Subject: AC servo motor with holding brake, 20,000 a year

Hello,

We build packaging machines and need an AC servo motor with a holding brake and an absolute encoder. It indexes quickly, and on vertical axes it must hold the load when power fails.

Rating: 3 kW on our 200 V class drives, 9.55 N m at 3,000 rpm, 28.6 N m peak, 5,000 rpm top speed. The drive gives 18.1 A rms continuously and 77 A peak. Rotor inertia may not exceed 8 × 10⁻⁴ kg m². The brake holds 11.8 N m without power and must release on 24 V DC that may sag by 10%. Position is 17 bits a turn, and turns are counted on a battery in the drive.

It bolts to a gearbox face with a 110 mm pilot bore, 7 mm deep, and four M8 on a 145 mm circle; that face is 130 mm square. The shaft is plain, 22 h6, and ends 55 mm from that face. It carries 490 N radially and 196 N axially in use, 980 N and 686 N while parts are fitted. The power cable has a size 18-10 threaded plug, which comes from above.

Please stay within 180 mm behind the mounting face, 125 mm above the shaft's axis and 10.5 kg. Air reaches 40 °C; the gearbox sits on an aluminium plate of about 400 × 400 × 20 mm. The motor is hosed down (IP65, except shaft passage and pins), and gearbox oil reaches the shaft.

Our fitters must be able to check brake wear without dismantling the motor, and to change the encoder without disturbing the main bearings.

This is a mid-priced product. The maker is a motor works. Dedicated tooling is fine at this volume, but final assembly is by hand with simple presses, and there is no soldering on that line.

Regards

## Design

**What the ratings ask of the rotor**

Ten poles put the stator at 250 Hz at 3,000 rpm and 417 Hz at 5,000 rpm. With a 64 mm bore and a 56 mm core, rated torque needs a mean shear of 9.55 / (2π × 0.032² × 0.056) = 27 kPa, and peak torque three times that.

Inertia settles the diameter. The magnets give 0.30 kg × (28.5 mm)² = 2.4 × 10⁻⁴ kg m² and the core 0.55 kg × (26² + 16²)/2 mm² = 2.6 × 10⁻⁴. Shaft, hub, disc and rings bring the total to about 7.3 × 10⁻⁴. A 70 mm bore would shorten the core to 47 mm, but at equal torque the active inertia grows with the radius squared, and the total reaches 8.3 × 10⁻⁴: too much.

**Fitting motor, brake and encoder into 180 mm**

| Choice | Taken | Alternative, and why it loses |
|---|---|---|
| Winding | 12 coils, one per tooth, ends 9.2 mm beyond the core | Distributed, 8 poles: ends sloping at 45° across a 34 mm pole pitch rise 17 mm, after some 3 mm of straight wire: about 22 mm more length, with 16 mm spare |
| Brake place | Round the rear bearing | Behind it: bearing and washer add 16.2 mm, so 180 mm before any wall between them |
| Frame | Extrusion | Die casting: 1.25° draft over 98.5 mm costs 2.1 mm a side |
| Housing metal | Aluminium, about 1.7 kg | Grey iron: about 2.9 kg more, so 11.4 kg in all |

The cover ends 164 mm behind the face. Above the axis, the frame (65 mm), squeezed gasket (0.8), box (32.2) and receptacle barrel (15) reach 113 mm.

**A stator wound in the open**

The twelve teeth are one lamination, joined at the bore by bridges 0.6 mm thick. Wound bobbins slide on from outside, then the yoke is pressed over the dovetails. This gives neat layers without a winding needle in the slot; the price is some flux leaking through the bridges.

Each coil has 44 turns of 1.12 mm wire. Two parallel paths share 18.1 A, so the wire carries 9.05 / 0.985 = 9.2 A/mm². A ring-shaped board makes the links and the star point. On the stated plate I estimate about 140 °C in the winding, hence PPS bobbins and class F insulation.

The yoke is shrunk into the frame by 0.2 mm nominally. Between 20 and 115 °C the aluminium outgrows the steel by 11 × 10⁻⁶ × 95 × 120 = 0.125 mm, which is all of the loosest fit. That fit then relies on the core being hotter than the frame. A 4 mm pin guides the stator in and keys it: if the grip were lost at peak torque, it would carry 28.6 / 0.058 = 493 N.

**Magnets and cogging**

Cogging repeats 60 times a turn, every 6°. Two magnet rows offset by 3° cancel its main part. One lamination serves both rows: its ribs stand 1.5° off the key tab, and the rear pack is turned over. At 5,000 rpm a magnet pulls outward with 0.0148 × 0.0285 × 524² = 116 N, or 0.28 MPa on its bond; a glass wrap backs it up. Running clearance over the wrap is 0.5 mm.

**Shaft loads and the front bearing**

With 490 N at mid shaft end, 42.5 mm ahead of the 6206 and with 112.1 mm between bearings, the front carries 490 × 154.6 / 112.1 = 676 N and the rear 6204 carries 186 N. At 980 N, the worst bending is in the 24.4 mm relief behind the seal track: 980 × 30.7 / 1,426 mm³ = 21 MPa. Peak torque's 10 MPa of shear makes that 27 MPa, and 82 MPa if the relief's corners treble it; C45 bears about 250 MPa in endless reversal.

The rear bearing floats on a wave washer that gives 90 N. A 196 N push toward the rear would overcome it, so a keeper plate clamps the front outer ring. Even 686 N puts only 172 N on each of its four M3 screws, which bear over 2,000 N. In front of that bearing a lip seal, with its sprung side toward the gearbox, keeps the oil out.

**A brake that holds without power**

Twelve springs of 56 N press an armature on a friction disc, and the disc on a fixed plate. Two faces at 35 mm hold 2 × 0.35 × 672 × 0.035 = 16.5 N m, and about 11.8 N m, with no reserve left, if friction falls to 0.25.

The gap is spacer minus armature minus disc: 8.65 − 4.5 − 4 = 0.15 mm. Their tolerances add to ±0.036 mm. The hot coil at 21.6 V should pull about 980 N, and lift up to a gap of 0.21 mm. Wear allowance is therefore small, which suits holding, not repeated stopping. But each power failure in mid-stroke is a stop, and past 0.21 mm the disc drags, its lining burns and a hanging load can fall. Before release the magnet must be made strong enough to lift across a wider gap, within the heat, length and weight allowed, and the springs must still give their 56 N each at that gap. A slot under a small cover on top lets a feeler reach the gap.

**An encoder that comes off alone**

The optical encoder has its own bearing pair. One M3 screw fixes its spindle to the shaft, and a slotted steel leaf keeps its base from turning while giving way to run-out. The housing reaches about 100 °C, so its electronics are 125 °C grades. Metal that hot burns at a touch: a label on the frame's left side warns of it, and the manual tells the machine's builder to guard the motor within reach of hands without shutting off its air.

**Pieces, materials and processes at 20,000 a year**

| Pieces | Material | Process and what it asks |
|---|---|---|
| Frame | 6063-T6 | Extruded, bored, milled: one section throughout |
| Front flange, rear housing, box, encoder cover | A380 | Die-cast: draft, cored thick places; seats machined |
| Tooth and yoke laminations | M270-35A | Stamped, bonded |
| Rotor laminations | M400-50A | Stamped, bonded in two packs |
| Bobbins | PPS-GF40 | Moulded: passage drafted from its middle |
| Slot liners | PET | Die-cut, folded |
| Shaft | C45 | Turned, seal track hardened, ground: wheel reliefs |
| Balance rings | Stainless 304 | Stamped, bore ground |
| Keeper, inspection cover | DC01 | Blanked |
| Brake body | S235 | Turned, milled |
| Armature, brake plate | S235 | Stamped, ground |
| Brake spacers | 11SMnPb30 | Turned, ends ground |
| Friction disc | Bakelite friction compound | Pressed, faced |
| Brake hub | Sintered steel | Pressed along its splines |
| Brake springs | Spring steel | Coiled |
| Encoder base, spindle | 6061-T6, stainless 303 | Turned |
| Encoder leaf | Stainless 301 | Stamped |
| LED holder, lead plug | PBT-GF30, V0 grade for the plug | Moulded |
| Gaskets, grommet | FKM and foam, silicone | Die-cut, moulded |
| Boards | FR4 | Etched |

Bearings, magnets, oil seal, O-rings, code disc, receptacles, warning label and screws are bought.

**Leads without soldering on the line**

Three 2.5 mm² phase leads and an earth lead end in crimped contacts in a plug standing on the frame. The receptacle's tails enter it as the box comes down. The brake has its own receptacle on the left, away from the phases; it stands 4.5 mm outside the flange's square. The encoder's is on top of the rear cover.

**Assembly against the magnets' pull**

The front bearing and flange go on the finished rotor, which then stands on its drive end. The housed stator comes down over it on guide posts. The brake slips on the hub in the open, then the rear bearing is pressed on by its inner ring, with the force going down the shaft. Rear housing, encoder, cover, oil seal and warning label follow.

**Check against the brief**

- Length 164 of 180 mm, height 113 of 125 mm, mass 8.5 of 10.5 kg: met; the stronger brake magnet must fit in the 16 mm and 2 kg left.
- Mounting face, shaft end and power plug from above: met; the 110 h7 pilot is 6 mm high in a bore 7 mm deep, four 9 mm holes lie on 145 mm, the 22 h6 shaft ends at 55 mm, and the 18-10 receptacle points up.
- Inertia 7.3 × 10⁻⁴ of 8 × 10⁻⁴ kg m²: met by calculation.
- Rated torque: estimated at 17 A; to be tested in 40 °C air, with the winding held to class F's 155 °C.
- Peak torque: a 55 mm core would give an estimated 28.5 N m for 77 A, 0.1 short of target. The 56 mm core gives 28.5 × 56 / 55 = 29.0 N m; so thin a margin needs a field calculation at 77 A, then a test.
- Top speed: estimated at 199 V between lines, hardly any reserve on 200 V; to be tested. You must tell us the drive's lowest output voltage; if it is less, field weakening has to be worked out.
- Shaft loads: low stress at the weakest section; bearing life to be tested.
- Brake torque and release at 21.6 V: to be tested; the lining compound's supplier must assure friction above 0.25, hot and worn.
- Holding the load when power fails: missed, as stops in mid-stroke can wear the gap past 0.21 mm; a magnet and springs for a wider gap have to be worked out.
- 17-bit position, turn count, IP65, sealing against gearbox oil: to be tested.
- Brake check and encoder change: met. A new encoder must have the rotor's zero stored again.
- No soldering in final assembly: met; the wound stator and the encoder are soldered beforehand.
- Price: not costed.

A weak spot I accept: the rated torque depends on the stated plate, and a poorer mount means derating. Two I don't accept: the loosest shrink fit has no reserve of its own at 115 °C, so a larger yoke or closer tolerances must be settled before release, together with the frame's stress; and the brake has little wear allowance.

The model that follows still has the weaker brake magnet and the shrink fit without reserve, and can't be released so.

design.py (build123d, millimetres) builds the pieces and their assembly, and ends with product, the parts list, where each made piece names the folder of its shop programs. Its other words: bodies: what moves as one, the first standing still; joins: how the copies of a body hold; joints: a tree, each at 0 in the pose drawn; after: joints that move first; stops: copies that meet at the end of a range; springs: their two ends; cables: drawn only; order: each copy with the way it comes from, and how far; show: about six seconds of the product at work; teeth: the notes of a comb; stands: false if it is held, hung or bolted down; mounted: what a wall, door or bench holds; in_place: wound, tied or threaded where it sits; yearly: how many are made in a year; spec: the ratings, loads, sizes and flows of such a product; drives: what moves each axis; tools: tool points with their payload; tolerances: datums, sizes and fits that matter, by piece. Part 1 of 3:

FILE: design.py
"""AC servo motor, 3 kW, 200 V class, 130 mm flange, with holding brake and 17-bit optical encoder.

Pieces on the motor's axis are built with z along it toward the rear and y up.
Sizes whose names end in _Z are distances behind the flange's mounting face.
"""
import functools
import math

from build123d import *


# ---------------------------------------------------------------- general
STOCK = 0.5  # machining stock on die castings
DRAFT = 1.25  # outside walls of die castings
LEAD_IN = 0.5
EDGE_BREAK = 0.3  # the chamfer mill takes this off the open, cut edges of flange, frame and rear housing, which are drawn square
PITCH = {2: 0.4, 2.5: 0.45, 3: 0.5, 4: 0.7, 5: 0.8}
CLEAR = {2: 2.4, 2.5: 2.9, 3: 3.4, 4: 4.5, 5: 5.5}
DOWEL_PRESS, REAM_STOCK, REAM_RUN_OUT = 0.02, 0.2, 1  # the first two on the diameter
DRILL_POINT = 0.3  # height of a 118 degree point, in diameters
CORD, CORD_SQUEEZED, CORD_GROOVE = 1.5, 1.2, 2.15  # O-rings
GASKET_T, GASKET_SQUEEZED = 1, 0.8

# ---------------------------------------------------------------- front flange: 130 square servo face, pilot 110 h7, 4 x M8 on 145
SQUARE, CORNER_D, FLANGE_T = 130, 165, 12
PILOT_D, PILOT_H = 110, 6
MOUNT_PCD, MOUNT_D, MOUNT_ANGLE = 145, 9, 45
TIE_PCD, TIE_ANGLE, TIE_M = 137, 60, 5  # the screws that hold flange and rear housing to the frame
TIE_SINK_D, TIE_SINK_H = 10, 5.5
RECESS_D, RECESS_Z, RIB_W, RIB_Z, RIB_BLEND = 102, 1.5, 7, -2, 1
BOSS_D, BOSS_Z = 47, -4.5
WEB_Z, HUB_D, INNER_RIB_W, INNER_RIB_Z = 5.5, 71, 3, 16
SEAL_SHAFT_D, SEAL_D, SEAL_W, SEAL_BACK_D = 25, 40, 7, 36
CLIP_ROOM_D, CLIP_ROOM_Z = 52, 4.5
FRONT_BEARING, FRONT_BEARING_Z = (30, 62, 16), 7  # 6206: bore, outside, width
FRONT_SEAT_PRESS, KEEPER_NIP = 0.025, 0.2  # the seat is N7, and shallower than the narrowest ring (15.88), so that the keeper clamps it
KEEPER_Z = FRONT_BEARING_Z + FRONT_BEARING[2]
HUB_END_Z = KEEPER_Z - KEEPER_NIP
KEEPER_D, KEEPER_BORE, KEEPER_T, KEEPER_PCD, KEEPER_M, KEEPER_SINK_D = 84, 54, 2.66, 73, 3, 6.8
KEEPER_LUG_D, KEEPER_THREAD = 8, 8.5
KEEPER_DOWEL, KEEPER_DOWEL_IN, KEEPER_DOWEL_HOLE_D = (3, 6), 4, 3.1
RIM_POCKETS = [  # a quarter of the cored pockets behind the rim
    [(60.5, 10, 1), (62.9, 10, 1), (62.9, 39.8, 1.5), (46.8, 39.8, 1.2), (55, 27.5), (58.6, 18.5)],
    [(60.5, -10, 1), (62.9, -10, 1), (62.9, -27.5, 1.2), (55, -27.5, 1.2), (58.6, -18.5)],
    [(46.8, -39.8, 1.2), (54, -39.8, 1.2), (53, -31, 1.2)]]
RIM_POCKET_Z, EAR_SLOT, EAR_SLOT_R, EAR_CORE_D, EAR_CORE_AT = 6.3, (2.5, 9), 62.2, 5, (59.8, 45.8)
SPIGOT_L, SPIGOT_WALL, SPIGOT_PLAY, SPIGOT_GROOVE_AT = 6, 3.2, 0.1, 2

# ---------------------------------------------------------------- frame
FRAME_Z, FRAME_END_Z = 14.5, 113
FRAME_L = FRAME_END_Z - FRAME_Z
RAIL_W, BLOCK_H, CHANNEL_R = 84, 86, 65  # the corner channels clear the mounting bolts
TOP_GROOVE = [(27.3, 66), (27.3, 60.5), (29, 60.5), (32.2, 66)]
SIDE_NOTCH = [(-66, 33.8), (-61.5, 30), (-61.5, 28.9), (-66, 28.9)]
FIN_GAPS = [(23.5, 26.5), (18.6, 21.1), (-19.5, -16.5), (-25.2, -21.9), (-31.7, -27.6), (-40.5, -34.1)]  # heights above the axis
FIN_ROOT_R, FIN_EDGE_R = 63.5, 0.45
STATOR_D, SHRINK, REAR_BORE = 120, 0.2, 118
YOKE_BAND = 0.053  # plus or minus, on the yoke's diameter
TIE_THREAD = 13
PIN_Z, PIN_Y, PIN_D, PIN_L, PIN_TIP_X, PIN_SINK_D = 68.5, 9, 4, 6, 57.5, 5.2  # guides the stator into the frame, and keys it there
PIN_HOLE_D = PIN_D - DOWEL_PRESS
WINDOW_W, WINDOW_L, WINDOW_R, WINDOW_Z = 20, 12, 4, 99.5  # for the leads
GROMMET_WALL, GROMMET_L, GROMMET_RIM, GROMMET_PRESS = 1.2, 5.8, 1, 0.15
LABEL_SIDE, LABEL_R, LABEL_T, LABEL_Z = 30, 2, 0.2, 64  # hot-surface warning, on the flat between the left side's fins

# ---------------------------------------------------------------- connector box and power receptacle (MIL-DTL-5015 insert 18-10, 1 1/8-18 UNEF)
BOX_Z, BOX_H, BOX_R, BOX_WALL, BOX_ROOF = 87, 32.2, 3.5, 2.5, 3.5
BOX_ROWS = [(0, 22.6, 24.8, 22.6), (4.5, 22.45, 24.6, 22.45), (18.5, 22, 22.2, 22), (BOX_H, 21.5, 21.5, 21.5)]  # height, half width, to front, to rear
BOX_LIP, BOX_SCREW_PITCH, BOX_M, BOX_SINK_D, BOX_SINK_H = 0.8, 34, 3, 6.8, 2.3
BOX_POST_D, BOX_CORE_D, BOX_THREAD, GASKET_INSET = 8, 4.6, 5.1, 2.2
BOX_RIB, BOX_RIB_PITCH = (4.9, 4.4), (37.7, 16)  # four ribs stand on the frame and limit the gasket's squeeze
BARREL_D, BARREL_BORE, BARREL_H, BARREL_PITCH, BARREL_TURNS = 28.6, 25, 15, 1.41, 8
SHOULDER_D, SHOULDER_T, SHOULDER_SEAT, SHOULDER_PLAY = 31, 1.2, 0.8, 0.2
NECK_D, NECK_FLAT, NECK_L, NECK_PITCH, NECK_PLAY = 24, 11.3, 7.5, 1, 0.3
NUT_D, NUT_T, INSERT_TOP = 30, 3.5, 2
POWER_PIN_D, POWER_PIN_PITCH, POWER_PIN_TIP = 2.4, 7.4, 12.7
POWER_TAIL_END, POWER_COLLAR = -16.5, (3.4, 0.7)
PLUG_W, PLUG_TOP, PLUG_ROOF, PLUG_WALL, PLUG_DRAFT, PLUG_FUNNEL = 17, 23.5, 3.6, 2, 0.55, (5, 2.8, 1.1)  # the lead plug
PLUG_REAR_ARM, PLUG_PEGS, PLUG_POST_D, PEG_D, PEG_L, PEG_HOLE_L, PEG_PLAY = 5, [(-6.5, 0), (6.5, 0), (0, -5.6)], 3.6, 2.5, 2.5, 2.8, 0.4
SLEEVE_D, SLEEVE_L, SLEEVE_PRESS, FLAG_D, FLAG_L, FLAG_TURNS = 3.6, 9.2, 0.08, 3.4, 4.3, (90, 90, 180, 0)  # its contacts, and the ways that their leads leave
EARTH_M, EARTH_AT, EARTH_SEAT, EARTH_SEAT_DEPTH = 4, (-8, -12.8), (19, 9.5), 0.3  # from the box's middle
LUG_D, LUG_T, LUG_L, LUG_BARREL_D, LUG_BARREL_L = 8, 0.8, 12, 3.9, 5  # DIN 46234 4-2.5
LOCK_WASHER = (7.6, 4.1, 0.9)  # DIN 127 B for M4

# ---------------------------------------------------------------- stator
TEETH, TOOTH_ANGLE, SHEET, SHEETS, STACK_Z = 12, 15, 0.5, 112, 34
STACK_L = SHEETS * SHEET
STATOR_SHEET, STATOR_SHEETS = 0.35, 160  # thinner than the rotor's, since the stator's flux turns at 250 to 417 Hz
STACK_END_Z, STACK_MID_Z = STACK_Z + STACK_L, STACK_Z + STACK_L / 2
STATOR_BORE, BRIDGE, TOOTH_W, SHOE_R, SHOE_ANGLE, YOKE_R = 64, 0.65, 11, 34.2, 11.5, 52
DOVETAIL_ROOT, DOVETAIL_TIP, DOVETAIL_H, TOOTH_PRESS = 6, 7.4, 2.5, 0.025
BOBBIN_WALL, BOBBIN_END_WALL, BOBBIN_CROWN, BOBBIN_PLAY, BOBBIN_END_PLAY, CHEEK_T, BOBBIN_DRAFT = 0.95, 1.1, 0.7, 0.1, 0.5, 1.1, 0.55
BOBBIN_INSIDE_R, BOBBIN_OUTSIDE_R = 0.5, 1.5  # half a wall, and one wall more; the wire's own radius clears the first
BOBBIN_CHEEKS = [(17.9, 6), (26.6, 9.2)]  # inner and outer cheek: width, and length beyond the stack
# Over its grade 2 enamel the wire is 1.217 at most. The layers hold 12 + 12 + 10 + 7 + 3 turns and stay COIL_BOW short of the liner; they cross at the coil's ends.
COIL_WIRE, COIL_TURNS, COIL_BOW, COIL_LEADS_R, LEAD_STANDS = 1.12, 44, 0.2, (39.5, 47.5), 0.8
LINER_T, LINER_PLAY, LINER_BEND_R, LINER_LEG, LINER_FOOT, LINER_OVER = 0.18, 0.02, 0.3, 19.6, 6.5, 3
POTTING = [(33, 6.6), (42.5, 7.5), (49, 9.2), (58.9, 9.2)]  # radius and height of the resin over the coil ends
PIN_WAY_W = 8  # groove in the rear resin, which passes the frame's pin
RING_BOARD_D, RING_BOARD_BORE, BOARD_T, COIL_HOLE_D, PHASE_HOLE_D = 115, 68, 1.6, 1.5, 2.4
RING_BOARD_Z = STACK_END_Z + BOBBIN_CHEEKS[1][1]
PHASE_PADS = [(7, 52.5), (0, 53), (-7, 52.5)]  # U, V, W

# ---------------------------------------------------------------- rotor
SHAFT_D, SHAFT_L = 22, 55  # 22 h6 plain shaft end
CENTRE_D, CENTRE_PILOT_D, CENTRE_PILOT_L = 5.3, 2.5, 5  # DIN 332 A 2.5
SEAL_LEAD_Z, SEAL_TRACK_Z = -8, -4.8
POLES, SKEW, ROTOR_CORE_D, CORE_RIB_W, CORE_RIB_H = 10, 3, 52, 1.2, 0.7
MAGNET_T, MAGNET_EDGE_T, MAGNET_ANGLE, GLUE, WRAP_T = 5.2, 2.8, 33, 0.03, 0.3
MAGNET_R = ROTOR_CORE_D / 2 + MAGNET_T
BALANCE_D, BALANCE_T, BALANCE_HOLE_D, BALANCE_PCD, BALANCE_HOLES = 60, 2.66, 4, 46, 10
FRONT_SEAT_Z, COLLAR_D, CORE_SEAT_D, CORE_PRESS = 3.2, 37, 32, 0.05
CORE_KEY_W, CORE_KEY_DEPTH, CORE_KEY_PLAY = 4, 1.5, 0.08  # a groove in the shaft, for a tab on each lamination
COLLAR_END_Z = STACK_Z - BALANCE_T
HUB_SEAT_D, HUB_Z, HUB_L, HUB_PLAY = 25, 95.5, 20, 0.03
KEY_W, KEY_H, KEY_L, KEY_SHAFT_DEPTH, KEY_HUB_DEPTH = 8, 7, 16, 4, 3.3  # DIN 6885 A
REAR_BEARING, REAR_BEARING_Z, BEARING_PRESS = (20, 47, 14), 120.1, 0.01  # 6204
REAR_SEAT_END_Z, STUB_D, STUB_END_Z, STUB_M, STUB_THREAD, STUB_CENTRE_D = 134, 8, 145, 3, 8.6, 3.8
FRONT_CLIP = (29, 1.6, 1.5, 2.3)  # snap ring SW 30: groove diameter and width, ring thickness and width
HUB_CLIP = (23.9, 1.3, 1.2, 4.4, 3)  # DIN 471 for 25: groove diameter and width, ring thickness, lug, back
RELIEF_W, RELIEF_DEPTH = 1.5, 0.3

# ---------------------------------------------------------------- brake
# Twelve springs of 56 N press on two faces at 35 mm: it holds 16.5 N m on a lining of friction 0.35, and the 11.8 N m of its rating down to 0.25.
# At 120 C and 21.6 V the coil pulls 980 N across the gap, and still lifts the armature when tolerances and wear have opened the gap to 0.21.
BRAKE_D, BRAKE_BORE, BRAKE_Z, BRAKE_L = 98, 54, 118, 15
BRAKE_COIL_R, BRAKE_COIL_DEPTH, BRAKE_COIL_SUNK = (33, 41), 11, 0.5
BRAKE_NOTCH_W, BOSS_ROOM_W, BOSS_ROOM_H = 7, 8, 4
BRAKE_HEADER_R, BRAKE_HEADER, BRAKE_PLUG, BRAKE_PLUG_PITCH = 45, (6, 6, 4.6), (4.8, 6.5, 3.2), 2
BRAKE_PCD, BRAKE_GAP, BRAKE_M, BRAKE_THREAD, BRAKE_SCREW_ANGLE = 90, 0.15, 4, 9.5, 30
BRAKE_FIX_PCD, BRAKE_FIX_M, BRAKE_FIX_ANGLE, BRAKE_FIX_THREAD = 61, 3, 45, 7
SPRING_ANGLES, SPRING_D, SPRING_WIRE, SPRING_COILS, SPRING_FREE, POCKET_D, POCKET_DEPTH = (15, 45, 60), 5.6, 1, 9, 18, 6, 13  # the angles of one quarter, mirrored into the others
ARMATURE_T, DISC_D, DISC_T, DISC_STOCK, PLATE_D, PLATE_BORE, PLATE_T = 4.5, 82, 4, 0.3, 104, 57, 3.2
DISC_BAND, GROUND_BAND = 0.02, 0.008  # plus or minus, on the three lengths that set the gap: the disc's, and the armature's and spacers'
SPACER_D, SPACER_BORE, SPACER_PLAY = 7, 4.3, 0.2
SPLINES, SPLINE_ROOT_D, SPLINE_TIP_D, SPLINE_W, SPLINE_PLAY = 12, 37, 43, 4.6, 0.15
SPLINE_LEAD, SPLINE_LAND, DISC_LEAD = 1.2, 0.3, 0.5
ARMATURE_Z = BRAKE_Z - BRAKE_GAP - ARMATURE_T
DISC_Z = ARMATURE_Z - DISC_T
SPACER_L = BRAKE_Z - DISC_Z

# ---------------------------------------------------------------- rear housing; lengths from its joint face
REAR_PLATE_T, CUP_D, CUP_L = 5, 105.4, 25
CUP_BORE, CUP_FLOOR, CUP_SEAT_D = 99.6, BRAKE_Z + BRAKE_L - FRAME_END_Z, 83
WASHER_D, WASHER_BORE, WASHER_T, WASHER_H = 46.6, 39.2, 0.6, 2.2  # wave washer
REAR_HOLE_D, COVER_PILOT_D, COVER_PILOT_H, FLOAT_PLAY = 38, 69, 2.5, 0.02
CREEP_GROOVE_AT = 6  # along the seat: an O-ring there keeps the floating ring from creeping round
LEAF_ROOM_D, LEAF_ROOM_H = 55, 1
SADDLE_W, SADDLE_TOP, SADDLE_L, SADDLE_STEP_TOP, SADDLE_STEP_L = 55, 63, 10, 61, 15
LID_W, LID_T, LID_SCREW_PITCH, LID_M, LID_THREAD = 9.6, 1.9, 45, 3, 5
FOAM_SEAT, FOAM_PLAY, FOAM_T, FOAM_SQUEEZED = (30, 7), 0.2, 2, 1.4
FEELER_SLOT, SADDLE_CORE_L = (24, 3.2), 7.5  # the brake's gap is gauged through the slot
BRAKE_PAD_X, BRAKE_PAD_W, BRAKE_PAD_CUT, BRAKE_SOCKET_AT = 61, 24, (32, 6.35), 14.5  # on the left side, for the brake's own receptacle
REAR_ROOM, REAR_ROOMS = (10, 12), [(0, 21), (90, 8.5)]  # angle and length: one for the slack of the brake's leads, and one that thins the saddle

# ---------------------------------------------------------------- encoder cover
COVER_Z = FRAME_END_Z + CUP_L
COVER_FLANGE_D, COVER_FLANGE_W, COVER_FLANGE_T = 105, 68.4, 3.5
COVER_D, COVER_L, COVER_WALL, COVER_EDGE_R, COVER_RIM_D = 74, 26, 2.4, 4.5, 82
COVER_SCREW_PITCH, COVER_M, COVER_THREAD, COVER_GATE_FLAT = (30, 90), 3, 5.3, 0.4
COVER_BOSS_D, COVER_BOSS_H = 7, 3.5  # inside the rear housing, so that the cover's threads are blind
PAD_W, PAD_TOP, PAD_CLEAR, SOCKET_AT = 22, 39.5, 0.5, 15
SOCKET_PLATE, SOCKET_PLATE_T, SOCKET_PITCH, SOCKET_M, SOCKET_THREAD = 20, 2, 15.6, 2, 3.7
SOCKET_D, SOCKET_H, SOCKET_TAIL_D, SOCKET_TAIL_L, SOCKET_HOLE_D, SOCKET_RING_D = 15, 6.5, 12, 6, 12.3, 14.8
SOCKET_PIN_PITCH, SOCKET_LEG_L, BRAKE_TAIL_L = 2.3, 2, 1.5

# ---------------------------------------------------------------- encoder
LEAF_Z, LEAF_T, LEAF_D, LEAF_ARM_W, LEAF_SLOT, LEAF_CORNER_R, LEAF_PLAY = COVER_Z + COVER_PILOT_H, 0.3, 54, 1, 1, 0.4, 0.15
LEAF_INNER_M, LEAF_INNER_PCD, LEAF_INNER_ARM_Y, LEAF_INNER_ARM, LEAF_LUG_W = 2.5, 31, 19.5, (-10, 6), 3
LEAF_OUTER_M, LEAF_OUTER_AT, LEAF_OUTER_ARM_X, LEAF_OUTER_ARM, LEAF_FOOT_D = 3, (27.2, -14.5), 24.5, (-10, 7), 6.4
ENCODER_D, BASE_Z, BASE_T, BASE_PAD_D, BASE_HUB_D, BASE_HUB_L, BASE_LIP = 50, LEAF_Z + LEAF_T, 4.7, 36, 25, 6.1, 0.8
BASE_PAD_H, BASE_LIP_D = 0.7, 18.5
BASE_END_Z = BASE_Z + BASE_T
SMALL_BEARING, BONDED_PLAY = (12, 21, 5), 0.025  # 6801, a matched pair, bonded under preload
SPINDLE_Z, SPINDLE_SHOULDER_D, SPINDLE_FLANGE_D, SPINDLE_FLANGE_T = 135, 14.4, 18, 1.5
CODE_D, CODE_BORE, CODE_T, CODE_Z, TRACK_R = 34, 12, 1, 148.3, 14.5
CODE_SHIFT = 0.05  # room to centre the disc by its tracks
TURN_MAGNET, TURN_MAGNET_Z = (12, 8, 3), CODE_Z + CODE_T + 1
SPINDLE_END_Z = TURN_MAGNET_Z + TURN_MAGNET[2]
HOLDER_H, HOLDER_WALL, HOLDER_PCD, HOLDER_M, HOLDER_BOSS_D, HOLDER_ANGLE = 6.5, 1.3, 43.6, 2.5, 5.6, 45
LED_D, LED_L, LED_FLANGE_D, LED_ARM_W, LED_ARM_T, LED_TUBE_H, LED_LEG_L = 4.7, 4.2, 5.4, 7.4, 1.8, 2.2, 1.5
MAIN_BOARD_Z, MAIN_BOARD_BORE, MAIN_BOARD_NOTCH_D, BOARD_HOLE_D = BASE_END_Z + HOLDER_H, 14, 8.2, 2.7
DETECTOR_T, DETECTOR_HALF = 1, [(5, -10.9), (8, -8), (12, -8), (12, -19.8), (8, -22)]
DETECTOR_DOWEL, DETECTOR_DOWEL_AT, DETECTOR_DOWEL_STANDS, DETECTOR_HOLE_D = (2.5, 5), (9.6, -10.4), 1.3, 2.55
LINK_AT, LINK_PITCH, LINK_HOLE_D = (7, -18.6), 1.27, 0.65
HEADER_Y, HEADER_WAYS, HEADER_PITCH, HEADER, PLUG = 12.5, 7, 1.25, (12, 4.2, 4.2), (10, 5.6, 3)
LED_PADS = [(-8, -17.5), (-8.5, -14.5)]


# ================================================================ helpers
def polar(radius, angle):
    return radius * math.cos(math.radians(angle)), radius * math.sin(math.radians(angle))


def outline(points, plane=Plane.XY):
    """A polygon; a third number at a corner is its radius."""
    if sum(a[0] * b[1] - a[1] * b[0] for a, b in zip(points, [*points[1:], points[0]])) < 0:
        points = points[::-1]
    with BuildSketch(plane) as sketch:
        Polygon(*[p[:2] for p in points], align=None)
        for radius in sorted({p[2] for p in points if len(p) == 3}):
            fillet([v for v in sketch.vertices() if any(p[2:] == (radius,) and math.dist(p[:2], (v.X, v.Y)) < 1e-4 for p in points)], radius)
    return sketch.sketch


def half_section(points):
    """The half section of a round piece, through (radius, z) points."""
    return outline(points, Plane.XZ)


def lean(height, angle=DRAFT):
    return height * math.tan(math.radians(angle))


def drilled_depth(size, thread):
    return thread + 1.6 * PITCH[size]


@functools.cache
def tapped(size, thread):
    """A blind tapped hole from z = 0 downward, with its drilled end."""
    core, depth = (size - PITCH[size]) / 2, drilled_depth(size, thread)
    with BuildPart() as hole:
        revolve(half_section([(0, 0), (size / 2, 0), (size / 2, -thread), (core, -thread), (core, -depth), (0, -depth - 2 * core * DRILL_POINT)]), Axis.Z)
    return hole.part


def reamed(d, depth):
    """A blind hole for a pressed dowel from z = 0 downward, with its drilled end."""
    r, core, end = (d - DOWEL_PRESS) / 2, (d - REAM_STOCK) / 2, depth + REAM_RUN_OUT
    with BuildPart() as hole:
        revolve(half_section([(0, 0), (r, 0), (r, -depth), (core, -depth), (core, -end), (0, -end - 2 * core * DRILL_POINT)]), Axis.Z)
    return hole.part


def from_front(z):
    """The plane of a face that looks toward the shaft end."""
    return Plane((0, 0, z), x_dir=(-1, 0, 0), z_dir=(0, 0, -1))


def from_top(y, z):
    """The plane of a face that looks up; its x is to the right and its y to the rear."""
    return Plane((0, y, z), x_dir=(-1, 0, 0), z_dir=(0, 1, 0))


def from_left(x, z):
    """The plane of a face on the left side; its x is upward and its y to the rear."""
    return Plane((x, 0, z), x_dir=(0, 1, 0), z_dir=(1, 0, 0))


def mirrored(x, y):
    return [(x, y), (-x, y)]


def ring_of(pcd, count, start=0):
    return [polar(pcd / 2, start + 360 * k / count) for k in range(count)]


def corners(width, height):
    return [(x * width / 2, y * height / 2) for x, y in ((1, 1), (-1, 1), (-1, -1), (1, -1))]


def spigot_profile(bore, face, way):
    """A spigot's turned outside from its tip to the joint face, with its O-ring groove; way is +1 if it points to the rear."""
    r, floor = (bore - SPIGOT_PLAY) / 2, bore / 2 - CORD_SQUEEZED
    steps = [(r - LEAD_IN, SPIGOT_L), (r, SPIGOT_L - LEAD_IN), (r, SPIGOT_GROOVE_AT + CORD_GROOVE), (floor, SPIGOT_GROOVE_AT + CORD_GROOVE),
             (floor, SPIGOT_GROOVE_AT), (r, SPIGOT_GROOVE_AT), (r, 0)]
    return [(radius, face + way * along) for radius, along in steps]


BASE = (Align.CENTER, Align.CENTER, Align.MIN)
OUTSIDE = CORNER_D / 2 + 1  # a radius beyond every housing
TIES = ring_of(TIE_PCD, 4, TIE_ANGLE)
MOUNTS = ring_of(MOUNT_PCD, 4, MOUNT_ANGLE)
KEEPER_SCREWS = ring_of(KEEPER_PCD, 4, TIE_ANGLE)
KEEPER_DOWELS = ring_of(KEEPER_PCD, 2, TIE_ANGLE + 45)
BRAKE_SCREWS = ring_of(BRAKE_PCD, 3, BRAKE_SCREW_ANGLE)
BRAKE_SPRINGS = [place for angle in SPRING_ANGLES for place in corners(*polar(BRAKE_PCD, angle))]
SPRINGS = len(BRAKE_SPRINGS)
BRAKE_FIXINGS = ring_of(BRAKE_FIX_PCD, 4, BRAKE_FIX_ANGLE)
LEAF_OUTER = mirrored(*LEAF_OUTER_AT)
LEAF_INNER = ring_of(LEAF_INNER_PCD, 2, 90)
HOLDER_SCREWS = ring_of(HOLDER_PCD, 4, HOLDER_ANGLE)
DETECTOR_DOWELS = mirrored(*DETECTOR_DOWEL_AT)
DETECTOR_OUTLINE = [*DETECTOR_HALF, *[(-x, y) for x, y in DETECTOR_HALF[::-1]]]
POWER_PINS = corners(POWER_PIN_PITCH, POWER_PIN_PITCH)
EARTH_SEAT_AT = (EARTH_AT[0] + (EARTH_SEAT[0] - EARTH_SEAT[1]) / 2, EARTH_AT[1])
BOX_SCREWS = corners(BOX_SCREW_PITCH, BOX_SCREW_PITCH)
COVER_SCREWS = corners(*COVER_SCREW_PITCH)
LID_SCREWS = [(-LID_SCREW_PITCH / 2, 0), (LID_SCREW_PITCH / 2, 0)]
SOCKET_SCREWS = corners(SOCKET_PITCH, SOCKET_PITCH)
TOOTH_ANGLES = [TOOTH_ANGLE + 360 * k / TEETH for k in range(TEETH)]
COIL_ENDS = [polar(r, angle) for r in COIL_LEADS_R for angle in TOOTH_ANGLES]


# ================================================================ housing
def housing_outline():
    """The square with its four corner channels."""
    with BuildSketch() as sketch:
        Rectangle(2 * CHANNEL_R, 2 * CHANNEL_R, rotation=45)
        Rectangle(SQUARE, SQUARE, mode=Mode.INTERSECT)
        Rectangle(SQUARE, BLOCK_H)
        Rectangle(RAIL_W, SQUARE)
    return sketch.sketch


@functools.cache
def finned_outline():
    """The frame's extruded outline. Left side and underside repeat the right side and top, turned half round"""
    with BuildSketch() as gaps:
        for low, high in FIN_GAPS:
            with Locations((-SQUARE / 2 - 1, low)):
                Rectangle(SQUARE / 4, high - low, align=(Align.MIN, Align.MIN))
        Circle(FIN_ROOT_R, mode=Mode.SUBTRACT)
        add(outline(SIDE_NOTCH))
        add(outline(TOP_GROOVE))
        add(outline([(-x, y) for x, y in TOP_GROOVE]))
    with BuildSketch() as sketch:
        add(housing_outline())
        with PolarLocations(0, 2):
            add(gaps.sketch, mode=Mode.SUBTRACT)
        fillet(sketch.vertices(), FIN_EDGE_R)
    return sketch.sketch


FLANGE_FACE = [(RECESS_D / 2 - 1, -PILOT_H), (PILOT_D / 2 - LEAD_IN, -PILOT_H), (PILOT_D / 2 - 0.01, LEAD_IN - PILOT_H), (PILOT_D / 2 - 0.01, 0), (OUTSIDE, 0)]
SEAL_SEAT = [(SEAL_D / 2 + LEAD_IN, BOSS_Z), (SEAL_D / 2, BOSS_Z + 2 * LEAD_IN), (SEAL_D / 2, BOSS_Z + SEAL_W), (SEAL_BACK_D / 2, BOSS_Z + SEAL_W)]
FRONT_SEAT_R = (FRONT_BEARING[1] - FRONT_SEAT_PRESS) / 2
FRONT_SEAT = [(FRONT_SEAT_R + LEAD_IN, HUB_END_Z), (FRONT_SEAT_R, HUB_END_Z - LEAD_IN), (FRONT_SEAT_R, FRONT_BEARING_Z), (CLIP_ROOM_D / 2 - 1, FRONT_BEARING_Z)]
FRONT_SPIGOT = spigot_profile(STATOR_D, FRAME_Z, 1)
FLANGE_BORE_PARTING = (BOSS_Z + SEAL_W + CLIP_ROOM_Z) / 2


def rib(inner, outer, width, floor, crest, angle):
    """A rib along x with a rounded crest, blended into the floor that it stands on."""
    root, sunk = width / 2 + lean(abs(crest - floor), angle), floor + math.copysign(1, floor - crest)
    flank = [(width / 2, crest, RIB_BLEND), (root, floor, RIB_BLEND), (root + 1.5 * RIB_BLEND, floor), (root + 1.5 * RIB_BLEND, sunk)]
    with BuildPart() as bar:
        extrude(outline([*flank, *[(-y, *rest) for y, *rest in flank[::-1]]], Plane.YZ.offset(inner)), outer - inner, dir=(1, 0, 0))
    return bar.part


@functools.cache
def flange_casting():
    """The front flange as it leaves the die."""
    spigot, seat, seal = STATOR_D / 2, FRONT_BEARING[1] / 2 - STOCK, SEAL_D / 2 - STOCK
    hollow, throat = spigot - SPIGOT_WALL, SEAL_BACK_D / 2 - STOCK
    tip, hub_end = FRAME_Z + SPIGOT_L + STOCK, HUB_END_Z + STOCK
    with BuildPart() as flange:
        with BuildSketch(Plane.XY.offset(-STOCK)):
            Rectangle(SQUARE, SQUARE)
            Circle(CORNER_D / 2, mode=Mode.INTERSECT)
        extrude(amount=FLANGE_T + STOCK, taper=DRAFT)
        extrude(Pos(0, 0, -STOCK) * housing_outline(), FRAME_Z + 2 * STOCK, dir=(0, 0, 1), taper=DRAFT)
        Cylinder(spigot - 1, 4 * FRAME_Z, mode=Mode.SUBTRACT)
        revolve(half_section([  # pilot ring, recess, seal boss, bearing hub and spigot
            (throat - 0.1, FLANGE_BORE_PARTING), (throat, BOSS_Z + SEAL_W - STOCK), (seal - 0.3, BOSS_Z + SEAL_W - STOCK), (seal, BOSS_Z),
            (BOSS_D / 2 - 0.1, BOSS_Z, 0.6), (BOSS_D / 2 + 0.2, RECESS_Z, 1), (RECESS_D / 2 - 0.3, RECESS_Z, 1), (RECESS_D / 2, -PILOT_H - STOCK),
            (PILOT_D / 2 + STOCK, -PILOT_H - STOCK), (PILOT_D / 2 + STOCK + 0.2, -STOCK), (spigot + 1, -STOCK), (spigot + STOCK + 0.2, FRAME_Z + STOCK),
            (spigot + STOCK, tip), (hollow, tip), (hollow - 0.55, WEB_Z, 1.5), (HUB_D / 2 + 0.8, WEB_Z, 1.5), (HUB_D / 2, hub_end), (seat, hub_end),
            (seat - 0.4, FRONT_BEARING_Z + STOCK), (CLIP_ROOM_D / 2, FRONT_BEARING_Z + STOCK), (CLIP_ROOM_D / 2 - 0.2, CLIP_ROOM_Z, 1), (throat, CLIP_ROOM_Z)]), Axis.Z)
        with PolarLocations(0, 4, MOUNT_ANGLE):  # the four ribs of the recess
            add(rib(BOSS_D / 2 - 1.5, RECESS_D / 2 + 1.5, RIB_W, RECESS_Z, RIB_Z, 6))
        with PolarLocations(0, 8, TIE_ANGLE):  # ribs from the hub to the spigot
            add(rib(HUB_D / 2 - 1, hollow + 1, INNER_RIB_W, WEB_Z, INNER_RIB_Z, 2))
        with Locations(*[(x, y, WEB_Z - 1) for x, y in (*KEEPER_SCREWS, *KEEPER_DOWELS)]):  # lugs for the keeper's screws and dowels
            Cone(KEEPER_LUG_D / 2 + 0.5, KEEPER_LUG_D / 2, hub_end - WEB_Z + 1, align=BASE)
        with BuildSketch(Plane.XY.offset(FRAME_Z + STOCK)):  # the thick places of the rim, cored from behind
            with PolarLocations(0, 4):
                add([outline(pocket) for pocket in RIM_POCKETS])
                with Locations(EAR_CORE_AT, EAR_CORE_AT[::-1]):
                    Circle(EAR_CORE_D / 2)
            with PolarLocations(EAR_SLOT_R, 4, MOUNT_ANGLE):
                RectangleRounded(*EAR_SLOT, 1)
        extrude(amount=RIM_POCKET_Z - FRAME_Z - STOCK, taper=2.5, mode=Mode.SUBTRACT)
        with Locations(*[(x, y, -STOCK) for x, y in MOUNTS]):  # cored, then drilled
            Cone(MOUNT_D / 2 - 0.4, MOUNT_D / 2 - 0.9, FLANGE_T + STOCK, align=BASE, mode=Mode.SUBTRACT)
        with Locations(*[(x, y, -STOCK) for x, y in TIES]):
            Cone(TIE_SINK_D / 2 - 0.6, TIE_SINK_D / 2 - 0.9, TIE_SINK_H, align=BASE, mode=Mode.SUBTRACT)
            Cone(CLEAR[TIE_M] / 2 - 0.2, CLEAR[TIE_M] / 2 - 0.7, FRAME_Z + 2 * STOCK, align=BASE, mode=Mode.SUBTRACT)
    return flange.part


def make_front_flange():
    front, rear, tip = -PILOT_H - 1, HUB_END_Z + 1, FRAME_Z + SPIGOT_L
    with BuildPart() as flange:
        add(flange_casting())
        revolve(half_section([*FLANGE_FACE, (OUTSIDE, front), (FLANGE_FACE[0][0], front)]), Axis.Z, mode=Mode.SUBTRACT)
        revolve(half_section([(0, BOSS_Z), *SEAL_SEAT, (SEAL_BACK_D / 2, FRONT_BEARING_Z), *FRONT_SEAT[::-1], (RECESS_D / 2, HUB_END_Z), (RECESS_D / 2, tip),
                         *FRONT_SPIGOT, (OUTSIDE, FRAME_Z), (OUTSIDE, rear), (0, rear)]), Axis.Z, mode=Mode.SUBTRACT)
        with Locations(from_front(0)):
            with Locations(*MOUNTS):
                Hole(MOUNT_D / 2)
        with Locations(*[Pos(x, y) * from_front(0).location for x, y in TIES]):
            CounterBoreHole(CLEAR[TIE_M] / 2, TIE_SINK_D / 2, TIE_SINK_H)
        with Locations(*[(x, y, HUB_END_Z) for x, y in KEEPER_SCREWS]):
            add(tapped(KEEPER_M, KEEPER_THREAD), mode=Mode.SUBTRACT)
        with Locations(*[(x, y, HUB_END_Z) for x, y in KEEPER_DOWELS]):
            add(reamed(KEEPER_DOWEL[0], KEEPER_DOWEL_IN), mode=Mode.SUBTRACT)
    return flange.part


FRAME_BORE = [(STATOR_D / 2 + LEAD_IN, 0), (STATOR_D / 2, 2 * LEAD_IN), (STATOR_D / 2, STACK_END_Z - FRAME_Z), (REAR_BORE / 2, STACK_END_Z - FRAME_Z),
              (REAR_BORE / 2, FRAME_L - 2 * LEAD_IN), (REAR_BORE / 2 + LEAD_IN, FRAME_L)]


def make_frame():
    with BuildPart() as frame:
        extrude(finned_outline(), FRAME_L, dir=(0, 0, 1))
        revolve(half_section([(0, 0), *FRAME_BORE, (0, FRAME_L)]), Axis.Z, mode=Mode.SUBTRACT)
        with Locations(*[Pos(x, y) * end for x, y in TIES for end in (from_front(0).location, Pos(0, 0, FRAME_L))]):
            add(tapped(TIE_M, TIE_THREAD), mode=Mode.SUBTRACT)
        with BuildSketch(from_top(SQUARE / 2, WINDOW_Z - FRAME_Z)):
            RectangleRounded(WINDOW_W, WINDOW_L, WINDOW_R)
        extrude(amount=-FRAME_L / 4, mode=Mode.SUBTRACT)
        with Locations(from_top(SQUARE / 2, BOX_Z - FRAME_Z)):
            with Locations(*BOX_SCREWS):
                add(tapped(BOX_M, BOX_THREAD), mode=Mode.SUBTRACT)
            with Locations(EARTH_AT):
                Hole(EARTH_M / 2, depth=10)
            with Locations(*PLUG_PEGS):
                Hole((PEG_D + PEG_PLAY) / 2, depth=PEG_HOLE_L)
        with BuildSketch(from_top(SQUARE / 2, BOX_Z - FRAME_Z)):  # the earth lug's seat, milled and kept free of paint
            with Locations(EARTH_SEAT_AT):
                SlotOverall(*EARTH_SEAT)
        extrude(amount=-EARTH_SEAT_DEPTH, mode=Mode.SUBTRACT)
        with Locations(Plane((-SQUARE / 2, PIN_Y, PIN_Z - FRAME_Z), z_dir=(-1, 0, 0))):
            CounterSinkHole(PIN_HOLE_D / 2, PIN_SINK_D / 2, depth=10, counter_sink_angle=90)
    return frame.part


def make_warning_label():
    """A triangle that points along x, which is upward on the frame's side."""
    half = LABEL_SIDE * math.sqrt(3) / 4
    with BuildPart() as label:
        extrude(outline([(-half, -LABEL_SIDE / 2, LABEL_R), (half, 0, LABEL_R), (-half, LABEL_SIDE / 2, LABEL_R)]), LABEL_T)
    return label.part


REAR_HUB_AT = REAR_BEARING_Z - FRAME_END_Z
WASHER_SEAT_AT = REAR_HUB_AT + REAR_BEARING[2] + WASHER_H
REAR_SEAT_R = (REAR_BEARING[1] + FLOAT_PLAY) / 2
REAR_SEAT = [(REAR_SEAT_R + LEAD_IN, REAR_HUB_AT), (REAR_SEAT_R, REAR_HUB_AT + LEAD_IN), (REAR_SEAT_R, WASHER_SEAT_AT), (REAR_HOLE_D / 2, WASHER_SEAT_AT)]
CREEP_GROOVE_R = REAR_BEARING[1] / 2 + CORD_SQUEEZED
REAR_SPIGOT = spigot_profile(REAR_BORE, 0, -1)
REAR_END_AT = CUP_L + COVER_PILOT_H
LEAF_ROOM = [(LEAF_ROOM_D / 2, REAR_END_AT), (LEAF_ROOM_D / 2, REAR_END_AT - LEAF_ROOM_H), (REAR_HOLE_D / 2, REAR_END_AT - LEAF_ROOM_H)]
REAR_FACE = [(COVER_PILOT_D / 2 - LEAD_IN, REAR_END_AT), (COVER_PILOT_D / 2, REAR_END_AT - LEAD_IN), (COVER_PILOT_D / 2, CUP_L), (BRAKE_PAD_X + 2.5, CUP_L)]
REAR_BORE_PARTING = WASHER_SEAT_AT + 1.5
LID_AT = BRAKE_Z - FRAME_END_Z
BRAKE_PAD_FROM = BRAKE_SOCKET_AT - SOCKET_PLATE / 2 - 2 * PAD_CLEAR


@functools.cache
def rear_housing_casting():
    """The rear housing as it leaves the die."""
    spigot, seat, hub = REAR_BORE / 2, REAR_SEAT_R - STOCK, BRAKE_BORE / 2 + STOCK
    hollow, hole = spigot - SPIGOT_WALL - 0.5, REAR_HOLE_D / 2 - STOCK
    tip, back, pilot = -SPIGOT_L - STOCK, CUP_L + STOCK, REAR_END_AT + STOCK
    with BuildPart() as housing:
        extrude(Pos(0, 0, -STOCK) * finned_outline(), REAR_PLATE_T + STOCK)
        draft(housing.faces().sort_by(Axis.Z)[1:-1], Plane.XY.offset(-STOCK), DRAFT)
        with Locations((0, SADDLE_TOP - 1, 0)):
            Box(SADDLE_W + 1, SQUARE / 4, 4 * REAR_PLATE_T, align=(Align.CENTER, Align.MIN, Align.CENTER), mode=Mode.SUBTRACT)
        for top, length in ((SADDLE_TOP + STOCK, SADDLE_L), (SADDLE_STEP_TOP, SADDLE_STEP_L)):  # the saddle that carries the inspection cover
            with BuildSketch(Plane.XY.offset(-STOCK)):
                with Locations((0, top)):
                    Rectangle(SADDLE_W, SQUARE / 6, align=(Align.CENTER, Align.MAX))
            extrude(amount=length + STOCK, taper=DRAFT)
        with BuildSketch(from_front(SADDLE_STEP_L)):  # cored from behind
            with Locations(*[(side * (SADDLE_W / 2 - 11), SADDLE_STEP_TOP - 12.5) for side in (-1, 1)]):
                RectangleRounded(15, 18, 2)
        extrude(amount=SADDLE_CORE_L, taper=3, mode=Mode.SUBTRACT)
        with BuildSketch(Plane.XY.offset(REAR_PLATE_T - 1)):  # pad for the brake's receptacle
            with Locations((BRAKE_PAD_X + 2 * STOCK, 0)):
                RectangleRounded(BRAKE_PAD_W * 2 / 3, BRAKE_PAD_W, 1.5, align=(Align.MAX, Align.CENTER))
        extrude(amount=back - REAR_PLATE_T + 1, taper=DRAFT)
        revolve(half_section([(0, tip), (hollow + 1, tip), (hollow + 1, 1), (CUP_BORE / 2 + 1, REAR_PLATE_T), (CUP_BORE / 2 + 1, back), (0, back)]), Axis.Z, mode=Mode.SUBTRACT)
        revolve(half_section([  # bearing hub, floor, brake cup and spigot
            (hole - 0.1, REAR_BORE_PARTING), (hole, WASHER_SEAT_AT - STOCK), (seat - 0.4, WASHER_SEAT_AT - STOCK), (seat, REAR_HUB_AT - STOCK),
            (hub, REAR_HUB_AT - STOCK), (hub + 0.4, CUP_FLOOR - STOCK), (CUP_SEAT_D / 2, CUP_FLOOR - STOCK), (CUP_SEAT_D / 2 + 1, CUP_FLOOR + 0.3),
            (CUP_BORE / 2, CUP_FLOOR + 0.3, 0.8), (CUP_BORE / 2 + 0.7, 1, 1), (hollow - 0.3, -2, 1), (hollow, tip), (spigot + STOCK, tip), (spigot + STOCK + 0.2, -STOCK),
            (spigot + STOCK, REAR_PLATE_T), (CUP_D / 2 + 0.5, REAR_PLATE_T, 1.5), (CUP_D / 2, back), (COVER_PILOT_D / 2 + STOCK + 0.1, back),
            (COVER_PILOT_D / 2 + STOCK, pilot), (LEAF_ROOM_D / 2 - STOCK, pilot), (LEAF_ROOM_D / 2 - STOCK - 0.1, pilot - LEAF_ROOM_H), (hole, pilot - LEAF_ROOM_H)]), Axis.Z)
        with Locations(*[(x, y, CUP_FLOOR - COVER_BOSS_H) for x, y in COVER_SCREWS]):
            Cone(COVER_BOSS_D / 2 - lean(COVER_BOSS_H + 1, 3), COVER_BOSS_D / 2, COVER_BOSS_H + 1, align=BASE)
        for angle, length in REAR_ROOMS:
            with BuildSketch(Plane.XY.offset(tip)):
                with PolarLocations(hollow - 0.25, 1, angle):
                    RectangleRounded(*REAR_ROOM, 2, align=(Align.MAX, Align.CENTER))
            extrude(amount=length - tip, taper=2, mode=Mode.SUBTRACT)
    return housing.part


def make_rear_housing():
    front, rear = -SPIGOT_L - 1, REAR_END_AT + 1
    with BuildPart() as housing:
        add(rear_housing_casting())
        revolve(half_section([(0, front), (OUTSIDE, front), (OUTSIDE, 0), *REAR_SPIGOT[::-1], (CUP_SEAT_D / 2, -SPIGOT_L), (CUP_SEAT_D / 2, REAR_HUB_AT), *REAR_SEAT,
                         *LEAF_ROOM[::-1], *REAR_FACE, (REAR_FACE[-1][0], rear), (0, rear)]), Axis.Z, mode=Mode.SUBTRACT)
        with Locations((0, 0, REAR_HUB_AT + CREEP_GROOVE_AT)):
            Cylinder(CREEP_GROOVE_R, CORD_GROOVE, align=BASE, mode=Mode.SUBTRACT)
        with BuildSketch(Plane.XY.offset(CUP_FLOOR)):  # the brake's seat and pilot
            Circle(CUP_SEAT_D / 2 + 1)
            Circle((BRAKE_BORE - SPIGOT_PLAY) / 2, mode=Mode.SUBTRACT)
        extrude(amount=-CUP_FLOOR, mode=Mode.SUBTRACT)
        with Locations(*[(x, y, REAR_PLATE_T) for x, y in TIES]):
            Hole(CLEAR[TIE_M] / 2)
        with Locations(*[(x, y, rear) for x, y in BRAKE_FIXINGS]):
            Hole(CLEAR[BRAKE_FIX_M] / 2, depth=rear - CUP_FLOOR)
        with Locations(*[(x, y, CUP_L) for x, y in COVER_SCREWS]):
            add(tapped(COVER_M, COVER_THREAD), mode=Mode.SUBTRACT)
        with Locations(*[(x, y, rear) for x, y in LEAF_OUTER]):
            Hole(LEAF_OUTER_M / 2, depth=rear - CUP_FLOOR)
        with BuildSketch(from_top(SADDLE_TOP, LID_AT)):
            Rectangle(SADDLE_W + 2, 2 * SADDLE_L)
        extrude(amount=2 * STOCK, mode=Mode.SUBTRACT)
        with BuildSketch(from_top(SADDLE_TOP, LID_AT)):
            SlotOverall(*FOAM_SEAT)
        extrude(amount=-FOAM_SQUEEZED, mode=Mode.SUBTRACT)
        with BuildSketch(from_top(SADDLE_TOP, LID_AT)):
            SlotOverall(*FEELER_SLOT)
        extrude(amount=CUP_BORE / 2 - 2 - SADDLE_TOP, mode=Mode.SUBTRACT)
        with Locations(from_top(SADDLE_TOP, LID_AT)):
            with Locations(*LID_SCREWS):
                add(tapped(LID_M, LID_THREAD), mode=Mode.SUBTRACT)
        with BuildSketch(from_left(BRAKE_PAD_X, BRAKE_PAD_FROM)):
            RectangleRounded(BRAKE_PAD_CUT[0], 2 * CUP_L, BRAKE_PAD_CUT[1], align=(Align.CENTER, Align.MIN))
        extrude(amount=SQUARE / 2 - BRAKE_PAD_X + 1, mode=Mode.SUBTRACT)
        with Locations(from_left(BRAKE_PAD_X, BRAKE_SOCKET_AT)):
            CounterBoreHole(SOCKET_HOLE_D / 2, SOCKET_RING_D / 2, GASKET_SQUEEZED, depth=BRAKE_PAD_X - BRAKE_D / 2)
            with Locations(*SOCKET_SCREWS):
                add(tapped(SOCKET_M, SOCKET_THREAD), mode=Mode.SUBTRACT)
    return housing.part


def make_inspection_cover():
    with BuildPart() as cover:
        with BuildSketch():
            RectangleRounded(SADDLE_W - 0.6, LID_W, 2)
            with Locations(*LID_SCREWS):
                Circle(CLEAR[LID_M] / 2, mode=Mode.SUBTRACT)
        extrude(amount=LID_T)
    return cover.part


def make_inspection_gasket():
    """A pad of closed-cell foam over the slot; the cover comes down on metal round it."""
    with BuildPart() as gasket:
        with BuildSketch():
            SlotOverall(*(size - 2 * FOAM_PLAY for size in FOAM_SEAT))
        extrude(amount=FOAM_T)
    return gasket.part


def box_row(height, half, front, rear, inset=0):
    with BuildSketch(Plane.XY.offset(height)) as sketch:
        with Locations((0, (rear - front) / 2)):
            RectangleRounded(2 * (half - inset), front + rear - 2 * inset, max(BOX_R - inset, 1.5))
    return sketch.sketch


def box_hollow(height, *sizes):
    """The room inside the box at one height, between the corner posts round the screws."""
    post = BOX_POST_D / 2 - 0.3 + lean(height, 2)
    with BuildSketch(Plane.XY.offset(height)) as sketch:
        add(box_row(0, *sizes, BOX_WALL))
        with PolarLocations(0, 4):
            with Locations((BOX_SCREW_PITCH / 2 - post, BOX_SCREW_PITCH / 2 - post)):
                RectangleRounded(BOX_SCREW_PITCH, BOX_SCREW_PITCH, post, align=Align.MIN, mode=Mode.SUBTRACT)
        fillet(sketch.vertices().filter_by(lambda corner: max(abs(corner.X), abs(corner.Y)) > BOX_SCREW_PITCH / 2 + 1), 1)
    return sketch.sketch


def neck_outline(play=0):
    """The receptacle's neck, with the flat that keeps it from turning."""
    with BuildSketch() as sketch:
        Circle((NECK_D + play) / 2)
        with Locations((0, NECK_FLAT + play / 2)):
            Rectangle(NECK_D, NECK_D, align=(Align.CENTER, Align.MIN), mode=Mode.SUBTRACT)
    return sketch.sketch


@functools.cache
def box_casting():
    """The connector box as it leaves the die."""
    ceiling, floor, sink = BOX_H - BOX_ROOF, BOX_H - SHOULDER_SEAT - CORD_SQUEEZED, BOX_H - BOX_SINK_H + STOCK
    with BuildPart() as box:
        loft([box_row(*row) for row in BOX_ROWS], ruled=True)
        fillet(box.faces().sort_by(Axis.Z)[-1].edges(), 0.5)
        loft([box_hollow(*row) for row in (*BOX_ROWS[:-1], (ceiling, *BOX_ROWS[-1][1:]))], ruled=True, mode=Mode.SUBTRACT)
        with BuildSketch(Plane.XY.offset(ceiling)):
            with GridLocations(*BOX_RIB_PITCH, 2, 2):
                RectangleRounded(*BOX_RIB, 1.5)
        extrude(amount=-ceiling - GASKET_SQUEEZED, taper=2)
        with Locations(*BOX_SCREWS):
            Cone(BOX_CORE_D / 2, CLEAR[BOX_M] / 2, sink, align=BASE, mode=Mode.SUBTRACT)
        with Locations(*[(x, y, sink) for x, y in BOX_SCREWS]):
            Cone(BOX_SINK_D / 2 - 0.5, BOX_SINK_D / 2 - 0.3, BOX_H - sink, align=BASE, mode=Mode.SUBTRACT)
        ring = NECK_D / 2 + CORD_GROOVE + 0.1
        revolve(half_section([(0, BOX_H), (ring + 0.2, BOX_H), (ring, floor), (0, floor)]), Axis.Z, mode=Mode.SUBTRACT)
        extrude(Pos(0, 0, ceiling) * neck_outline(NECK_PLAY), BOX_ROOF, taper=-2, mode=Mode.SUBTRACT)
    return box.part

def make_connector_box():
    """The seats of the receptacle and of the four screws are milled and kept free of paint: they bond the box to the earthed shell and to the frame."""
    with BuildPart() as box:
        add(box_casting())
        with Locations((0, 0, BOX_H)):
            Hole(SHOULDER_D / 2 + SHOULDER_PLAY, depth=SHOULDER_SEAT)
            with Locations(*BOX_SCREWS):
                Hole(BOX_SINK_D / 2, depth=BOX_SINK_H)
    return box.part


def make_box_gasket():
    with BuildPart() as gasket:
        with BuildSketch() as sketch:
            add(box_row(*BOX_ROWS[0], -BOX_LIP))
            add(box_row(*BOX_ROWS[0], GASKET_INSET), mode=Mode.SUBTRACT)
            with Locations(*BOX_SCREWS):
                Circle(BOX_POST_D / 2 + 0.8)
                Circle(CLEAR[BOX_M] / 2, mode=Mode.SUBTRACT)
        extrude(amount=GASKET_T)
    return gasket.part


def window_outline(inset):
    with BuildSketch() as sketch:
        RectangleRounded(WINDOW_W - 2 * inset, WINDOW_L - 2 * inset, WINDOW_R - inset)
    return sketch.sketch


def make_lead_grommet():
    """Lines the frame's window; z = 0 is the underside of its rim."""
    with BuildPart() as grommet:
        extrude(window_outline(-GROMMET_RIM), GROMMET_RIM)
        extrude(window_outline(-GROMMET_PRESS), -GROMMET_L, taper=0.6)
        extrude(Pos(0, 0, GROMMET_RIM) * window_outline(GROMMET_WALL - GROMMET_PRESS), -GROMMET_RIM - GROMMET_L, taper=0.6, mode=Mode.SUBTRACT)
    return grommet.part


@functools.cache
def cover_casting():
    """The encoder cover as it leaves the die."""
    outside, bore, rebate = COVER_D / 2, COVER_PILOT_D / 2 + 0.15, COVER_PILOT_D / 2 + CORD_GROOVE
    with BuildPart() as cover:
        with BuildSketch() as flange:
            Circle(COVER_FLANGE_D / 2)
            Rectangle(COVER_FLANGE_W, COVER_FLANGE_D - 2 * COVER_GATE_FLAT, mode=Mode.INTERSECT)
            Circle(COVER_RIM_D / 2)
            fillet(flange.vertices().filter_by(lambda corner: abs(corner.Y) > 1), 2)
        extrude(amount=COVER_FLANGE_T, taper=2)
        revolve(half_section([(0, 0), (outside + 2, 0), (outside + 2, COVER_FLANGE_T), (outside, COVER_FLANGE_T, RIB_BLEND), (outside - lean(COVER_L, 2), COVER_L, COVER_EDGE_R),
                              (0, COVER_L)]), Axis.Z)
        with BuildSketch(Plane.XY.offset(COVER_FLANGE_T)):  # pad for the encoder's receptacle
            with Locations((0, PAD_TOP + 2 * STOCK)):
                RectangleRounded(PAD_W + 2, PAD_W / 2, 1.5, align=(Align.CENTER, Align.MAX))
        extrude(amount=COVER_L - COVER_FLANGE_T, taper=DRAFT)
        revolve(half_section([(0, 0), (rebate + 0.1, 0), (rebate, CORD_SQUEEZED), (bore, CORD_SQUEEZED), (bore - lean(COVER_L, 2), COVER_L - COVER_WALL, COVER_EDGE_R - COVER_WALL),
                         (0, COVER_L - COVER_WALL)]), Axis.Z, mode=Mode.SUBTRACT)
        with Locations(*COVER_SCREWS):
            Cone(CLEAR[COVER_M] / 2, CLEAR[COVER_M] / 2 + 0.2, COVER_FLANGE_T, align=BASE, mode=Mode.SUBTRACT)
    return cover.part


def make_encoder_cover():
    with BuildPart() as cover:
        add(cover_casting())
        with BuildSketch(from_top(PAD_TOP, COVER_FLANGE_T + PAD_CLEAR)):
            Rectangle(2 * PAD_W, COVER_L, align=(Align.CENTER, Align.MIN))
        extrude(amount=4 * STOCK, mode=Mode.SUBTRACT)
        with Locations(from_top(PAD_TOP, SOCKET_AT)):
            CounterBoreHole(SOCKET_HOLE_D / 2, SOCKET_RING_D / 2, GASKET_SQUEEZED, depth=PAD_W / 2)
            with Locations(*SOCKET_SCREWS):
                add(tapped(SOCKET_M, SOCKET_THREAD), mode=Mode.SUBTRACT)
    return cover.part


def make_power_receptacle():
    """Shell and insert; z = 0 is the top of the box."""
    r, bore, under = BARREL_D / 2, BARREL_BORE / 2, -SHOULDER_SEAT
    crests = [BARREL_H - 2.6 - k * BARREL_PITCH for k in range(BARREL_TURNS)]
    thread = [p for z in crests for p in ((r, z), (r - 0.65, z - 0.45), (r - 0.65, z - 0.7), (r, z - 1.15))]
    with BuildPart() as shell:
        revolve(half_section([(0, INSERT_TOP), (bore, INSERT_TOP), (bore, BARREL_H - 0.3), (bore + 0.3, BARREL_H), (r - 0.7, BARREL_H), (r - 0.7, BARREL_H - 1.2), (r, BARREL_H - 1.9),
                         *thread, (r, under + SHOULDER_T), (SHOULDER_D / 2, under + SHOULDER_T), (SHOULDER_D / 2, under), (0, under)]), Axis.Z)
        extrude(Pos(0, 0, under) * neck_outline(), -NECK_L)
        with Locations((0, bore, INSERT_TOP)):  # polarising key
            Box(2.4, 2.6, BARREL_H - INSERT_TOP - 1, align=BASE)
        with Locations(*POWER_PINS):
            Hole(POWER_PIN_D / 2)
    return shell.part


def make_power_contact():
    """A size 12 pin with a retaining bead in front of the insert, and a collar and a plain tail behind it."""
    r, back, collar = POWER_PIN_D / 2, -SHOULDER_SEAT - NECK_L, POWER_COLLAR[0] / 2
    with BuildPart() as contact:
        revolve(half_section([(0, POWER_PIN_TIP), (r, POWER_PIN_TIP, 0.8 * r), (r, INSERT_TOP + 0.8), (collar, INSERT_TOP), (r, INSERT_TOP), (r, back), (collar, back),
                              (collar, back - POWER_COLLAR[1]), (r, back - POWER_COLLAR[1]), (r, POWER_TAIL_END, 0.8 * r), (0, POWER_TAIL_END)]), Axis.Z)
    return contact.part


SLEEVE_TOP = PLUG_TOP - PLUG_FUNNEL[2] - 0.3
FLAG_AT = SLEEVE_TOP - SLEEVE_L + FLAG_D / 2


def make_lead_plug():
    """Ends the phase and earth leads. Three pegs key it to the frame, with float; as the box comes down, the receptacle's tails enter its funnels. The cross parts the contacts."""
    mouth, throat, deep = PLUG_FUNNEL
    under, seat = PLUG_TOP - PLUG_ROOF, (SLEEVE_D - SLEEVE_PRESS) / 2
    with BuildPart() as plug:
        with BuildSketch(Plane.XY.offset(PLUG_TOP)):
            RectangleRounded(PLUG_W, PLUG_W, 2)
        extrude(amount=-PLUG_ROOF, taper=1)
        with BuildSketch(Plane.XY.offset(under)):
            Rectangle(2 * PLUG_PEGS[1][0], PLUG_WALL)
            with Locations((0, PLUG_PEGS[2][1])):
                Rectangle(PLUG_WALL, PLUG_REAR_ARM - PLUG_PEGS[2][1], align=(Align.CENTER, Align.MIN))
        extrude(amount=-under, taper=PLUG_DRAFT)
        with Locations(*PLUG_PEGS):
            Cone(PLUG_POST_D / 2 - lean(under, PLUG_DRAFT), PLUG_POST_D / 2, under, align=BASE)
        with Locations(*[(x, y, -PEG_L) for x, y in PLUG_PEGS]):
            Cone(PEG_D / 2 - 0.15, PEG_D / 2, PEG_L, align=BASE)
        with Locations(*POWER_PINS):
            add(revolve(half_section([(0, under), (seat + 0.3, under), (seat, under + 0.3), (seat, SLEEVE_TOP), (throat / 2, SLEEVE_TOP), (throat / 2, PLUG_TOP - deep),
                                      (mouth / 2, PLUG_TOP), (0, PLUG_TOP)]), Axis.Z, mode=Mode.PRIVATE), mode=Mode.SUBTRACT)
    return plug.part


def make_lead_contact():
    """A sprung, barbed sleeve with its crimp barrel to one side; z = 0 is the barrel's axis."""
    top = SLEEVE_TOP - FLAG_AT
    with BuildPart() as contact:
        with Locations((0, 0, top - SLEEVE_L)):
            Cylinder(SLEEVE_D / 2, SLEEVE_L, align=BASE)
        with Locations(Plane.YZ):
            Cylinder(FLAG_D / 2 - 0.05, FLAG_L, align=BASE)
        with Locations((0, 0, top)):
            Hole(POWER_PIN_D / 2, depth=top - 1)
        with Locations(Plane.YZ.offset(FLAG_L)):
            Hole(POWER_PIN_D / 2, depth=FLAG_L - SLEEVE_D / 2)
    return contact.part


# ================================================================ rotor
FRONT_CLIP_Z = FRONT_BEARING_Z - FRONT_CLIP[1]
HUB_END_AT_Z = HUB_Z + HUB_L
KEY_Z = HUB_Z + HUB_L / 2
CORE_KEY_Z, CORE_KEY_L = (STACK_Z + HUB_Z) / 2, HUB_Z - STACK_Z + CORE_KEY_W
